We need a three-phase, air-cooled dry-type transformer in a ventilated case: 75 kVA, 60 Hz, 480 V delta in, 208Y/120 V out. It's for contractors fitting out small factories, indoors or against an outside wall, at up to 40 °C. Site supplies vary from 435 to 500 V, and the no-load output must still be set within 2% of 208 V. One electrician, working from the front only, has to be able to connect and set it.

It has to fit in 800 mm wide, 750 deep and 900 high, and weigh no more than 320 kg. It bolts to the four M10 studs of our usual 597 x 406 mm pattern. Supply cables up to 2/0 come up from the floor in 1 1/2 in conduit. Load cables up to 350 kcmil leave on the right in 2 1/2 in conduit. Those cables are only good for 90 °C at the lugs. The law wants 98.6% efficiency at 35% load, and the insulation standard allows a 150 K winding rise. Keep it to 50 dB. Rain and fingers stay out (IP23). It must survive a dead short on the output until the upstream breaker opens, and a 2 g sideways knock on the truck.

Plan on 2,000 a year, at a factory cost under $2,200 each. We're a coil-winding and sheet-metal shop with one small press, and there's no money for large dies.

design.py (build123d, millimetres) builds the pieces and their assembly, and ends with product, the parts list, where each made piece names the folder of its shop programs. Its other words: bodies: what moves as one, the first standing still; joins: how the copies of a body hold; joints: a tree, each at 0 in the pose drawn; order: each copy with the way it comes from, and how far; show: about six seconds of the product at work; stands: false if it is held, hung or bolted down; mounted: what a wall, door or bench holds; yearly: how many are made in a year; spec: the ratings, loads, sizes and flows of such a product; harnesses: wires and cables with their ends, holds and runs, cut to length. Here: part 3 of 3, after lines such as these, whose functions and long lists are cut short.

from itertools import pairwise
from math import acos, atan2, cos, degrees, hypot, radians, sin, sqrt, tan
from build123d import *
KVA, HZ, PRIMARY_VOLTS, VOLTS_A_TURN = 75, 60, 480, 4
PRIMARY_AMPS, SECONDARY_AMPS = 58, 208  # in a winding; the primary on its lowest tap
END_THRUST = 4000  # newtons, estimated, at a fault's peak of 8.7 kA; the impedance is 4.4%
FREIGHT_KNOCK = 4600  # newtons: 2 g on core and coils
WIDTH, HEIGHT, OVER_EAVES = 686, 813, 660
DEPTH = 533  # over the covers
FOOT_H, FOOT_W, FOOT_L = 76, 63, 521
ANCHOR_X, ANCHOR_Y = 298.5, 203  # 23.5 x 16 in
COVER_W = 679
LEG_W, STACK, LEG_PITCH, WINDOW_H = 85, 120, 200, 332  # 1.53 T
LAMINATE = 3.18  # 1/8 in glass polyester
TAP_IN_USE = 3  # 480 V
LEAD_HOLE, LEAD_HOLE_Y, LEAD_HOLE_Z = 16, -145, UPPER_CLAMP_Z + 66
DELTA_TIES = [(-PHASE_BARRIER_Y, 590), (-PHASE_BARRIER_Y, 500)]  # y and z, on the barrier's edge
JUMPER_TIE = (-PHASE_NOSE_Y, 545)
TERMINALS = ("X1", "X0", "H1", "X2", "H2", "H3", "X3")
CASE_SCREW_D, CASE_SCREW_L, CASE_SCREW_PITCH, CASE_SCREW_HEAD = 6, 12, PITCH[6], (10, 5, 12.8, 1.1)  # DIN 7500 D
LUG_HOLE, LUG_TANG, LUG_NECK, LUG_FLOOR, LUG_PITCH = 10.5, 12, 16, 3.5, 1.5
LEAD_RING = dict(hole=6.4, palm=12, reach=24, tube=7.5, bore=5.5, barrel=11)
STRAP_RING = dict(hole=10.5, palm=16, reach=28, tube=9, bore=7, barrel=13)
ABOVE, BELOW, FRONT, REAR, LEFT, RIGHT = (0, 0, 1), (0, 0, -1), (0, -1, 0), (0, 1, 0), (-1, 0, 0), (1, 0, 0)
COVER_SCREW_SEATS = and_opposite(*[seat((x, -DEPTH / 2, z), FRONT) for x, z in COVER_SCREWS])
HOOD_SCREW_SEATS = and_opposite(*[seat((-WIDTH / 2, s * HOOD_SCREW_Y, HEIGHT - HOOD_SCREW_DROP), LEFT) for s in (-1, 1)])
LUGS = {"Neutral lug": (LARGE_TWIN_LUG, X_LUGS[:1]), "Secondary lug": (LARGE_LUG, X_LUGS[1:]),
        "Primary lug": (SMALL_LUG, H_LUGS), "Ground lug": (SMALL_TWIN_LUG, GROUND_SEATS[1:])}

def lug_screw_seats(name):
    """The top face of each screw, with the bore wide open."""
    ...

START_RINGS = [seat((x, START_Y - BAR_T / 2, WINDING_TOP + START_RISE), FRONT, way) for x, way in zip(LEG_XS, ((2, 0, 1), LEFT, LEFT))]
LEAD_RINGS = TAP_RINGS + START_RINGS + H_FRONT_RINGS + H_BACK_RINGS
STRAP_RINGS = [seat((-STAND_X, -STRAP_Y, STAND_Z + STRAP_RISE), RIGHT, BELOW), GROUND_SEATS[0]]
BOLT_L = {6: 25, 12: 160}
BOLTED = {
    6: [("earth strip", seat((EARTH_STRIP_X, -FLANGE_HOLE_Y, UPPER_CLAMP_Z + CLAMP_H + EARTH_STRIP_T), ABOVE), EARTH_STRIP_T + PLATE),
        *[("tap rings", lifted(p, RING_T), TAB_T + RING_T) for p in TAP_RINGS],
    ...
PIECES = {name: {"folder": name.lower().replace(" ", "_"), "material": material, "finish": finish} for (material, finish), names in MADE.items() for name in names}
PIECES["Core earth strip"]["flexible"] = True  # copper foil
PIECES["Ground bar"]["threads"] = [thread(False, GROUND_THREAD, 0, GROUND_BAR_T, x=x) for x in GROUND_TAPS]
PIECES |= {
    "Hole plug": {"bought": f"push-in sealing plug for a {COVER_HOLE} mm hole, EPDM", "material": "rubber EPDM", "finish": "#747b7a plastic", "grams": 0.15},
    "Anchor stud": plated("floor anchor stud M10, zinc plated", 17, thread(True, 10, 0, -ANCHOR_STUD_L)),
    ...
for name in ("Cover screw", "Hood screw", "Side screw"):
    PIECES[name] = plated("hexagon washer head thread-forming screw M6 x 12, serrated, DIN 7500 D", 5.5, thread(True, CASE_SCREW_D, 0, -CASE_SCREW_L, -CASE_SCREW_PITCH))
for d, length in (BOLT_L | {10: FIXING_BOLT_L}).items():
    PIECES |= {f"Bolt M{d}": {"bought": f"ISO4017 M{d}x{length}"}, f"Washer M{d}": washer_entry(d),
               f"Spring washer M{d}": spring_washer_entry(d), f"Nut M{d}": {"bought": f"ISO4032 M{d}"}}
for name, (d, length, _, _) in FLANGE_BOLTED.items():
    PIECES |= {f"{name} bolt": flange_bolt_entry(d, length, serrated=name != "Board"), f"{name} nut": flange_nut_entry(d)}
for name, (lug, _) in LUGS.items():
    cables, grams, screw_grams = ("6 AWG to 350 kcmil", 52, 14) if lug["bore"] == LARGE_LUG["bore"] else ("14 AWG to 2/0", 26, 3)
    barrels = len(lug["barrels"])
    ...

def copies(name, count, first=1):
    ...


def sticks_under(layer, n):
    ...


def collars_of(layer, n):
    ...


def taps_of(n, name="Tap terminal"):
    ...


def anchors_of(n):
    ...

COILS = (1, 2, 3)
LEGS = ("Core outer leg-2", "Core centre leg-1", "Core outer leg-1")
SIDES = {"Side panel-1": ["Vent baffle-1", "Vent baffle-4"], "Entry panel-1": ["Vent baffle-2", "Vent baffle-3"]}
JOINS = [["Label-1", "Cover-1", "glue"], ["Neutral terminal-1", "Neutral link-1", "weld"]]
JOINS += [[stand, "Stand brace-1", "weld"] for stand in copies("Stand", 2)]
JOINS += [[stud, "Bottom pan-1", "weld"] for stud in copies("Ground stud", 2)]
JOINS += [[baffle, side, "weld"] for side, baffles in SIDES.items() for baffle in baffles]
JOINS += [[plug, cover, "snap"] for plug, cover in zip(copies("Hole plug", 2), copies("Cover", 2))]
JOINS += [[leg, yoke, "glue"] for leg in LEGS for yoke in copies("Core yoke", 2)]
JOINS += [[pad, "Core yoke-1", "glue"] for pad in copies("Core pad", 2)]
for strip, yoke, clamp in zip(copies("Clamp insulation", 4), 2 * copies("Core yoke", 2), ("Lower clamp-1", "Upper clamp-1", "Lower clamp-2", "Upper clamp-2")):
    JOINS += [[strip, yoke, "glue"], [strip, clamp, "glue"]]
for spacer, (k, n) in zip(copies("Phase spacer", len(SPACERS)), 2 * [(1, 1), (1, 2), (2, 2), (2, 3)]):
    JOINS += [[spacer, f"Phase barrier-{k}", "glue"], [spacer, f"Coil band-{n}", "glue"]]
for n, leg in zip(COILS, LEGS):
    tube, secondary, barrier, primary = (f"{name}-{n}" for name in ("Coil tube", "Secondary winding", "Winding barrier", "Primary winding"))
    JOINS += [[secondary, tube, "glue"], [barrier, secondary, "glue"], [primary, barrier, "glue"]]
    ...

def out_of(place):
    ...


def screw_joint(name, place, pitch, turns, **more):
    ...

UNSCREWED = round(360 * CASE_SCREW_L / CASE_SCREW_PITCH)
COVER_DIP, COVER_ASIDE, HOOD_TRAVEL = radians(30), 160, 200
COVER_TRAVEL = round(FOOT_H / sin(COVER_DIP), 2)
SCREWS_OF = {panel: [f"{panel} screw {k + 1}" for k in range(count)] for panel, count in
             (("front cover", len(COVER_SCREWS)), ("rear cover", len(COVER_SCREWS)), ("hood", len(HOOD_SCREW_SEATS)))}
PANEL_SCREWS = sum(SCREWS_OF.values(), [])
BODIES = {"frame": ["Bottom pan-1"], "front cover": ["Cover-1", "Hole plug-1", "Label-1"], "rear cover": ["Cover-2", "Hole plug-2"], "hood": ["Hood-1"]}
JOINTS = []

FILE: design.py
for name, screw, place in zip(PANEL_SCREWS, copies("Cover screw", len(COVER_SCREW_SEATS)) + copies("Hood screw", len(HOOD_SCREW_SEATS)), COVER_SCREW_SEATS + HOOD_SCREW_SEATS):
    BODIES[name] = [screw]
    JOINTS.append(screw_joint(name, place, CASE_SCREW_PITCH, [0, UNSCREWED], comes_out=True))
for name, side in (("front cover", -1), ("rear cover", 1)):
    JOINTS.append({"name": name, "type": "turn-slide", "on": "frame", "moves": name, "at": [-side * COVER_W / 2, side * DEPTH / 2, FOOT_H],
                   "axis": [0, side * cos(COVER_DIP), -sin(COVER_DIP)], "about": ABOVE, "range": {"slide": [0, COVER_TRAVEL], "turn": [0, COVER_ASIDE]},
                   "comes_out": True, "after": dict.fromkeys(SCREWS_OF[name], UNSCREWED) | {f"{name}.slide": COVER_TRAVEL},
                   "holds_by": [BODIES[SCREWS_OF[name][0]][0], BODIES[name][0]]})
JOINTS.append({"name": "hood", "type": "slide", "on": "frame", "moves": "hood", "at": [0, 0, HEIGHT], "axis": ABOVE,
               "range": [0, HOOD_TRAVEL], "comes_out": True, "after": dict.fromkeys(SCREWS_OF["hood"], UNSCREWED), "holds_by": "hand"})
for name, (lug, _) in LUGS.items():
    for k, place in enumerate(lug_screw_seats(name), 1):
        body, shut = f"{name.lower()} screw {k}", -360 * lug["travel"] / LUG_PITCH
        BODIES[body] = [f"{name} screw-{k}"]
        JOINTS.append(screw_joint(body, place, LUG_PITCH, [shut, 0]))

SHOW = [
    {"move": dict.fromkeys(PANEL_SCREWS, UNSCREWED), "seconds": 1.5},
    {"move": {"front cover.slide": COVER_TRAVEL, "rear cover.slide": COVER_TRAVEL}, "seconds": 1},
    {"move": {"front cover.turn": COVER_ASIDE, "hood": HOOD_TRAVEL}, "seconds": 2},
    {"move": {j["name"]: j["range"][0] / 2 for j in JOINTS if "lug screw" in j["name"]}, "seconds": 2},
]


# ================================================================ wiring
# Supply: 480 V, 90 A, from a 125 A breaker upstream to lugs H1, H2, H3. Load: 208Y/120 V, 208 A, from lugs X1, X2, X3 and X0.
# The breakers on both sides are the installer's, and so is the bonding jumper from the second barrel of X0 to a ground lug.
# The panels are earthed by their thread-forming screws.
# Delta, 52 A: H1 to the tap of coil 1 and the start of coil 2; H2 to the tap of coil 2 and the start of coil 3;
# H3 to the tap of coil 3 and the start of coil 1. The star is of bars. The ground strap bridges the rubber pads.
def ring_end(name, number, on):
    ring, places, stud = (LEAD_RING, LEAD_RINGS, 6) if name == "Lead ring terminal" else (STRAP_RING, STRAP_RINGS, 10)
    mouth = places[number - 1] * Pos(ring["reach"], 0, ring["tube"] / 2)
    return {"on": on, "drawn": f"{name}-{number}", "by": f"ring M{stud}", "at": list(mouth.position), "out": list(mouth.x_axis.direction)}


def lead(name, net, wire, amps, a, b, via, holds=None, dressed=False):
    return {"name": name, "after": "Strap nut-1", "ends": {"a": a, "b": b}, "holds": holds or {},
            "runs": [{"via": ["a", *via, "b"], "dressed": dressed}], "wires": [[net, "a.1", "b.1", wire, amps]]}


def ties(barrier, side, places=DELTA_TIES):
    x = (barrier - 1.5) * LEG_PITCH + side * (LAMINATE / 2 + 4)
    return {f"t{k}": {"tie": f"Phase barrier-{barrier}", "at": [x, y + 5, z], "along": BELOW} for k, (y, z) in enumerate(places, 1)}


LEAD_WIRE = "16 mm2 silicone 600 V"
# Each jumper is tied level with the middle of the taps, so that one short loop reaches all seven.
JUMPER_LOOP = 165
JUMPER_WAYS = [  # tie, way
    (ties(1, -1, [JUMPER_TIE]), [JUMPER_LOOP, [-172, -240, 605], [-125, -238, 598], "t1", 168, [-75, -210, 465]]),
    (ties(2, -1, [JUMPER_TIE]), [JUMPER_LOOP, [28, -240, 605], [75, -238, 598], "t1", 151]),
    (ties(2, 1, [JUMPER_TIE]), [JUMPER_LOOP, [190, -230, 603], [130, -226, 592], "t1", 162, [130, -210, 465]]),
]
# The long delta lead is bound with glass tape into the hole of each barrier's ear.
EAR_TAPES = {f"e{k}": {"by": "tape", "on": f"Phase barrier-{k}", "at": [(k - 1.5) * LEG_PITCH, LEAD_HOLE_Y, LEAD_HOLE_Z - 3], "along": RIGHT} for k in (1, 2)}
DELTA_WAYS = [  # coil, terminal, ties, way
    (2, 1, ties(1, 1), [176, [-75, -160, 705], [-92, -163, 650], "t1", 91, "t2", 125, [-65, -178, 445]]),
    (3, 2, ties(2, -1), [196, [140, -170, 712], [105, -182, 685], [92, -177, 645], "t1", 91, "t2", 110, [90, -178, 445]]),
    (1, 3, EAR_TAPES | ties(2, 1), [82, "e1", 201, "e2", 190, [138, -144, 749], [130, -146, 690], [108, -158, 645], "t1", 91, "t2", 125, [135, -178, 445]]),
]
HARNESSES = [lead(f"Tap jumper {n}", f"H{n}", f"{LEAD_WIRE} black", PRIMARY_AMPS, ring_end("Lead ring terminal", n, taps_of(n)[TAP_IN_USE - 1]),
                  ring_end("Lead ring terminal", n + 6, f"Primary terminal-{n}"), via, tie) for n, (tie, via) in zip(COILS, JUMPER_WAYS)]
HARNESSES += [lead(f"Delta lead {h}", f"H{h}", f"{LEAD_WIRE} white", PRIMARY_AMPS, ring_end("Lead ring terminal", n + 3, f"Start terminal-{n}"),
                   ring_end("Lead ring terminal", h + 9, f"Primary terminal-{h}"), via, holds, dressed=True) for n, h, holds, via in DELTA_WAYS]
HARNESSES.append(lead("Ground strap", "PE", "25 mm2 flex green-yellow", 0, ring_end("Earth ring terminal", 1, "Stand-2"),
                      ring_end("Earth ring terminal", 2, "Ground bar-1"), [165, [-245, -30, 125], [-205, -60, 102]]))


# ================================================================ order of assembly
def put(names, way, *then):
    """A step. With then, the piece first clears its seat by way (a move in mm) and leaves along the last."""
    names = [names] if isinstance(names, str) else list(names)
    return {"put": names, "path": [way, *then]} if then else {"put": names, "from": way, "travel": 900}


def move(way, length):
    return [length * v for v in way]


def bolting(d, what, *aside):
    """Steps for the bolts that hold what; aside: the moves out for those parts that don't face the open front."""
    numbers = [k for k, joint in enumerate(BOLTED[d], 1) if joint[0] == what]
    head, tip = out_of(BOLTED[d][numbers[0] - 1][1]), BOLT_L[d] - min(BOLTED[d][k - 1][2] for k in numbers)
    stack = [([f"Washer M{d}-{2 * k - 1}" for k in numbers], 2), ([f"Bolt M{d}-{k}" for k in numbers], BOLT_L[d] + 1),
             ([f"Washer M{d}-{2 * k}" for k in numbers], -tip), ([f"Spring washer M{d}-{k}" for k in numbers], -tip), ([f"Nut M{d}-{k}" for k in numbers], -tip)]
    return [put(names, move(head, clear), *aside) if aside and clear * head[1] >= 0 else put(names, move(head, clear / abs(clear))) for names, clear in stack]


def from_the_sides(name, clear, each=2, first=1):
    return [put(copies(name, each, first + k * each), clear, move(side, 100)) for k, side in enumerate((LEFT, RIGHT))]


def wound_in(names):
    return {"put": names, "in_place": "wound"}


def with_leads(name, n, *steps):
    """One winding, whole, with its leads and the sticks of its own ducts."""
    winding = f"{name.capitalize()} winding-{n}"
    return [{"group": winding, "steps": [{"put": [winding]}, *steps]}, put(f"@{winding}", ABOVE),
            *[wound_in(collars_of(f"{half} {name}", n)) for half in ("inner", "outer")]]


def coil(n):
    """Built from the tube outward, on one mandrel."""
    return {"group": f"coil {n}", "steps": [
        {"put": [f"Coil tube-{n}"]}, put([f"Lead pad-{2 * n - 1}", *sticks_under("inner secondary", n)], ABOVE),
        *with_leads("secondary", n, put(f"Start lead-{n}", BELOW), put(f"Finish lead-{n}", FRONT), put(sticks_under("outer secondary", n), ABOVE)),
        put([f"Lead pad-{2 * n}", *sticks_under("barrier", n)], ABOVE), wound_in([f"Winding barrier-{n}"]),
        *with_leads("primary", n, put(f"Start terminal-{n}", ABOVE), put(taps_of(n), FRONT), wound_in([f"Start insulation-{n}"]),
                    put(sticks_under("outer primary", n), BELOW), wound_in(anchors_of(n))),
        wound_in(taps_of(n, "Tap pad")), wound_in([f"Coil band-{n}"])]}


def yoke_rod(k, *rear_washer):
    return [*[put(f"{name}-{k}", FRONT) for name in ("Yoke sleeve", "Yoke rod", "Insulating washer", "Yoke washer")],
            *[put(name, REAR) for name in (*rear_washer, f"Yoke nut-{2 * k}")], put(f"Yoke nut-{2 * k - 1}", FRONT)]


def with_baffles(side, inward):
    return {"group": side, "steps": [{"put": [side]}, put(SIDES[side], move(ABOVE, 10), move(inward, 100))]}


def lugs_with_screws(name):
    return copies(name, len(LUGS[name][1])) + copies(f"{name} screw", len(lug_screw_seats(name)))


FORWARD, BACKWARD = move(FRONT, 300), move(REAR, 300)
# The upper clamps' bolts and rod stay snug until the coils are dried and the tie rods drawn up again; then they get their torque, before the dip.
# Legs and yokes are laced into each other dry, strip by strip
CORE_AND_COILS = [
    {"put": ["Lower clamp-2"]}, put("Clamp insulation-3", FRONT), put("Core yoke-1", FRONT), put(LEGS, ABOVE),
    put("Clamp insulation-1", FRONT), put("Lower clamp-1", FRONT), *bolting(12, "lower clamps"), *yoke_rod(1),
    {"group": "base", "steps": [{"put": ["Stand brace-1"]}, put("Stand-1", RIGHT), put("Stand-2", LEFT)]},
    put(copies("Core pad", 2), BELOW), put("@base", BELOW), put(copies("Stand bolt", 4), BELOW),
    put(copies("Stand nut", 4)[::2], move(ABOVE, 20), FORWARD), put(copies("Stand nut", 4)[1::2], move(ABOVE, 20), BACKWARD),
    put(copies("Board bracket", 2), FRONT), put(copies("Bracket bolt", 2), move(BELOW, 30), FORWARD),
    *from_the_sides("Bracket nut", move(ABOVE, 20), each=1),
    put(copies("Coil block", 6), ABOVE),
    *[step for n in COILS for step in (coil(n), put(f"@coil {n}", ABOVE))],
    put(copies("Leg wedge", 6), ABOVE), put(copies("Phase barrier", 2), ABOVE),
    put(copies("Phase spacer", 4), FRONT), put(copies("Phase spacer", 4, 5), REAR), put(copies("Coil block", 6, 7), ABOVE),
    put("Core yoke-2", ABOVE), put("Clamp insulation-4", REAR), put("Upper clamp-2", REAR),
    put("Clamp insulation-2", ABOVE), put("Upper clamp-1", ABOVE), put("Core earth strip-1", ABOVE),
    *bolting(12, "upper clamps"), put(copies("Tie rod", 4), ABOVE),
    *from_the_sides("Tie nut", move(ABOVE, 20)), *from_the_sides("Tie nut", move(BELOW, 20), first=5),
    *yoke_rod(2, "Yoke washer-3"), *bolting(6, "earth strip", FORWARD),
    put("Neutral link-1", FRONT), put("Neutral terminal-1", move(ABOVE, 2), FORWARD),
    put("Terminal board-1", BELOW), put(copies("Board bolt", 2), FRONT), *from_the_sides("Board nut", move(REAR, 20), each=1),
    put(copies("Primary terminal", 3), FRONT), put(copies("Square washer", len(TERMINALS)), FRONT),
    put(copies("Bolt M10", len(TERMINALS)), FRONT),
    *[put(copies(f"{name} M10", len(TERMINALS)), move(REAR, clear), move(BELOW, 300)) for name, clear in (("Washer", 18), ("Spring washer", 16), ("Nut", 14))],
]
LUG_BOLTING = [
    *[put(lugs_with_screws(name), FRONT) for name in ("Neutral lug", "Secondary lug", "Primary lug")],
    *[put(copies(name, len(TERMINALS)), FRONT) for name in ("Lug washer", "Lug bolt")],
    *[put(copies(name, len(TERMINALS), first), move(REAR, clear), move(BELOW, 80), FORWARD)
      for name, first, clear in (("Lug washer", len(TERMINALS) + 1, 23), ("Conical washer", 1, 19), ("Lug nut", 1, 16))],
]
ORDER = [
    {"put": ["Bottom pan-1"]}, put(copies("Ground stud", 2), ABOVE),
    put(copies("Foot", 2), BELOW), *from_the_sides("Foot bolt", move(BELOW, 20)), put(copies("Foot nut", 4), ABOVE),
    put("Ground bar-1", ABOVE), put(copies("Ground bar nut", 2), ABOVE),
    put(["Earth ring terminal-2", *lugs_with_screws("Ground lug")], ABOVE),
    *[put(copies(name, 3), ABOVE) for name in ("Ground washer", "Ground spring washer", "Ground screw")],
    put(copies("Vibration pad", 4), ABOVE),
    # Built dry; then, with the contact faces taped, it is dipped and baked whole before it goes onto the pads.
    {"group": "core and coils", "steps": CORE_AND_COILS}, put("@core and coils", ABOVE),
    *from_the_sides("Mount bolt", move(BELOW, 50)),
    *[step for name in ("Mount sleeve", "Mount bush", "Cushion washer", "Mount washer", "Mount nut") for step in from_the_sides(name, move(ABOVE, 40))],
    *LUG_BOLTING,
    put(copies("Lead ring terminal", 6), move(ABOVE, 2), FORWARD), *bolting(6, "tap rings", move(RIGHT, 20), FORWARD), *bolting(6, "start rings", move(ABOVE, 25), FORWARD),
    put(copies("Lead ring terminal", 6, 7), move(ABOVE, 30), FORWARD), *bolting(6, "terminal rings", move(RIGHT, 25), move(ABOVE, 14), move(FRONT, 15), move(ABOVE, 30), FORWARD),
    *[put(name, move(RIGHT, 30), move(BELOW, 65), move(RIGHT, 80), FORWARD) for name in ("Earth ring terminal-1", "Strap washer-1", "Strap bolt-1")], put("Strap nut-1", LEFT),
    with_baffles("Side panel-1", RIGHT), put("@Side panel-1", LEFT), put(copies("Side screw", 3), LEFT),
    with_baffles("Entry panel-1", LEFT), put("@Entry panel-1", RIGHT), put(copies("Side screw", 3, 4), RIGHT),
    put("Cover-2", REAR), put(copies("Cover screw", 8, 9), REAR), put("Cover-1", FRONT), put(copies("Cover screw", 8), FRONT),
    put("Hood-1", ABOVE), put(copies("Hood screw", 2), LEFT), put(copies("Hood screw", 2, 3), RIGHT), put("Label-1", FRONT),
    put("Hole plug-1", FRONT), put("Hole plug-2", REAR), put(copies("Anchor stud", 4), BELOW),
    *[step for name in ("Anchor washer", "Anchor spring washer", "Anchor nut") for step in from_the_sides(name, move(ABOVE, 30))],
]

product = {
    "name": "Ventilated dry-type transformer, 75 kVA, 480 V to 208Y/120 V",
    "yearly": 2000,
    "pieces": PIECES,
    "bodies": BODIES,
    "joins": JOINS,
    "joints": JOINTS,
    "harnesses": HARNESSES,
    "order": ORDER,
    "show": SHOW,
    "stands": False,  # bolted down; unbolted, it tips at 29 degrees
    "mounted": copies("Foot", 2) + copies("Anchor stud", 4),
    "spec": {
        "size": [WIDTH, OVER_EAVES, HEIGHT],
        "grams": 265000,
        "kva": KVA, "volts": PRIMARY_VOLTS, "amps": SECONDARY_AMPS, "hz": HZ, "ka": 5.2, "bil_kv": 10, "watts_lost": 2120, "cooling": "AN",
        "ip": 23,  # NEMA 3R: no slot or gap is over 10 wide
        # A stiff cable hanging on X3, another bent into H2, the end thrust between the windings in a short circuit on tap 7,
        # a delta lead being dressed, and a sideways knock in freight.
        "loads": [{"on": "Secondary lug-3", "newtons": 300, "way": BELOW}, {"on": "Primary lug-2", "newtons": 200, "way": FRONT},
                  {"on": "Primary winding-2", "newtons": END_THRUST, "way": BELOW}, {"on": "Secondary winding-2", "newtons": END_THRUST, "way": ABOVE},
                  {"on": "Start terminal-2", "newtons": 50, "way": FRONT, "at": list(START_RINGS[1].position)},
                  {"on": "Core centre leg-1", "newtons": FREIGHT_KNOCK, "way": RIGHT}],
        "mates": [["Finish lead-1", "bar end 30"], ["Neutral terminal-1", "bar end 30"], ["Primary terminal-1", "bar end 30"],
                  ["Secondary lug-1", "lug M10"], ["Neutral lug-1", "lug M10"], ["Primary lug-1", "lug M10"], ["Ground lug-1", "lug M10"], ["Lug bolt-1", "stud M10"],
                  ["Lead ring terminal-1", "lug M6"], ["Earth ring terminal-1", "lug M10"], ["Ground bar-1", "M10"], ["Foot-1", f"holes {2 * ANCHOR_Y}"]],
    },
}
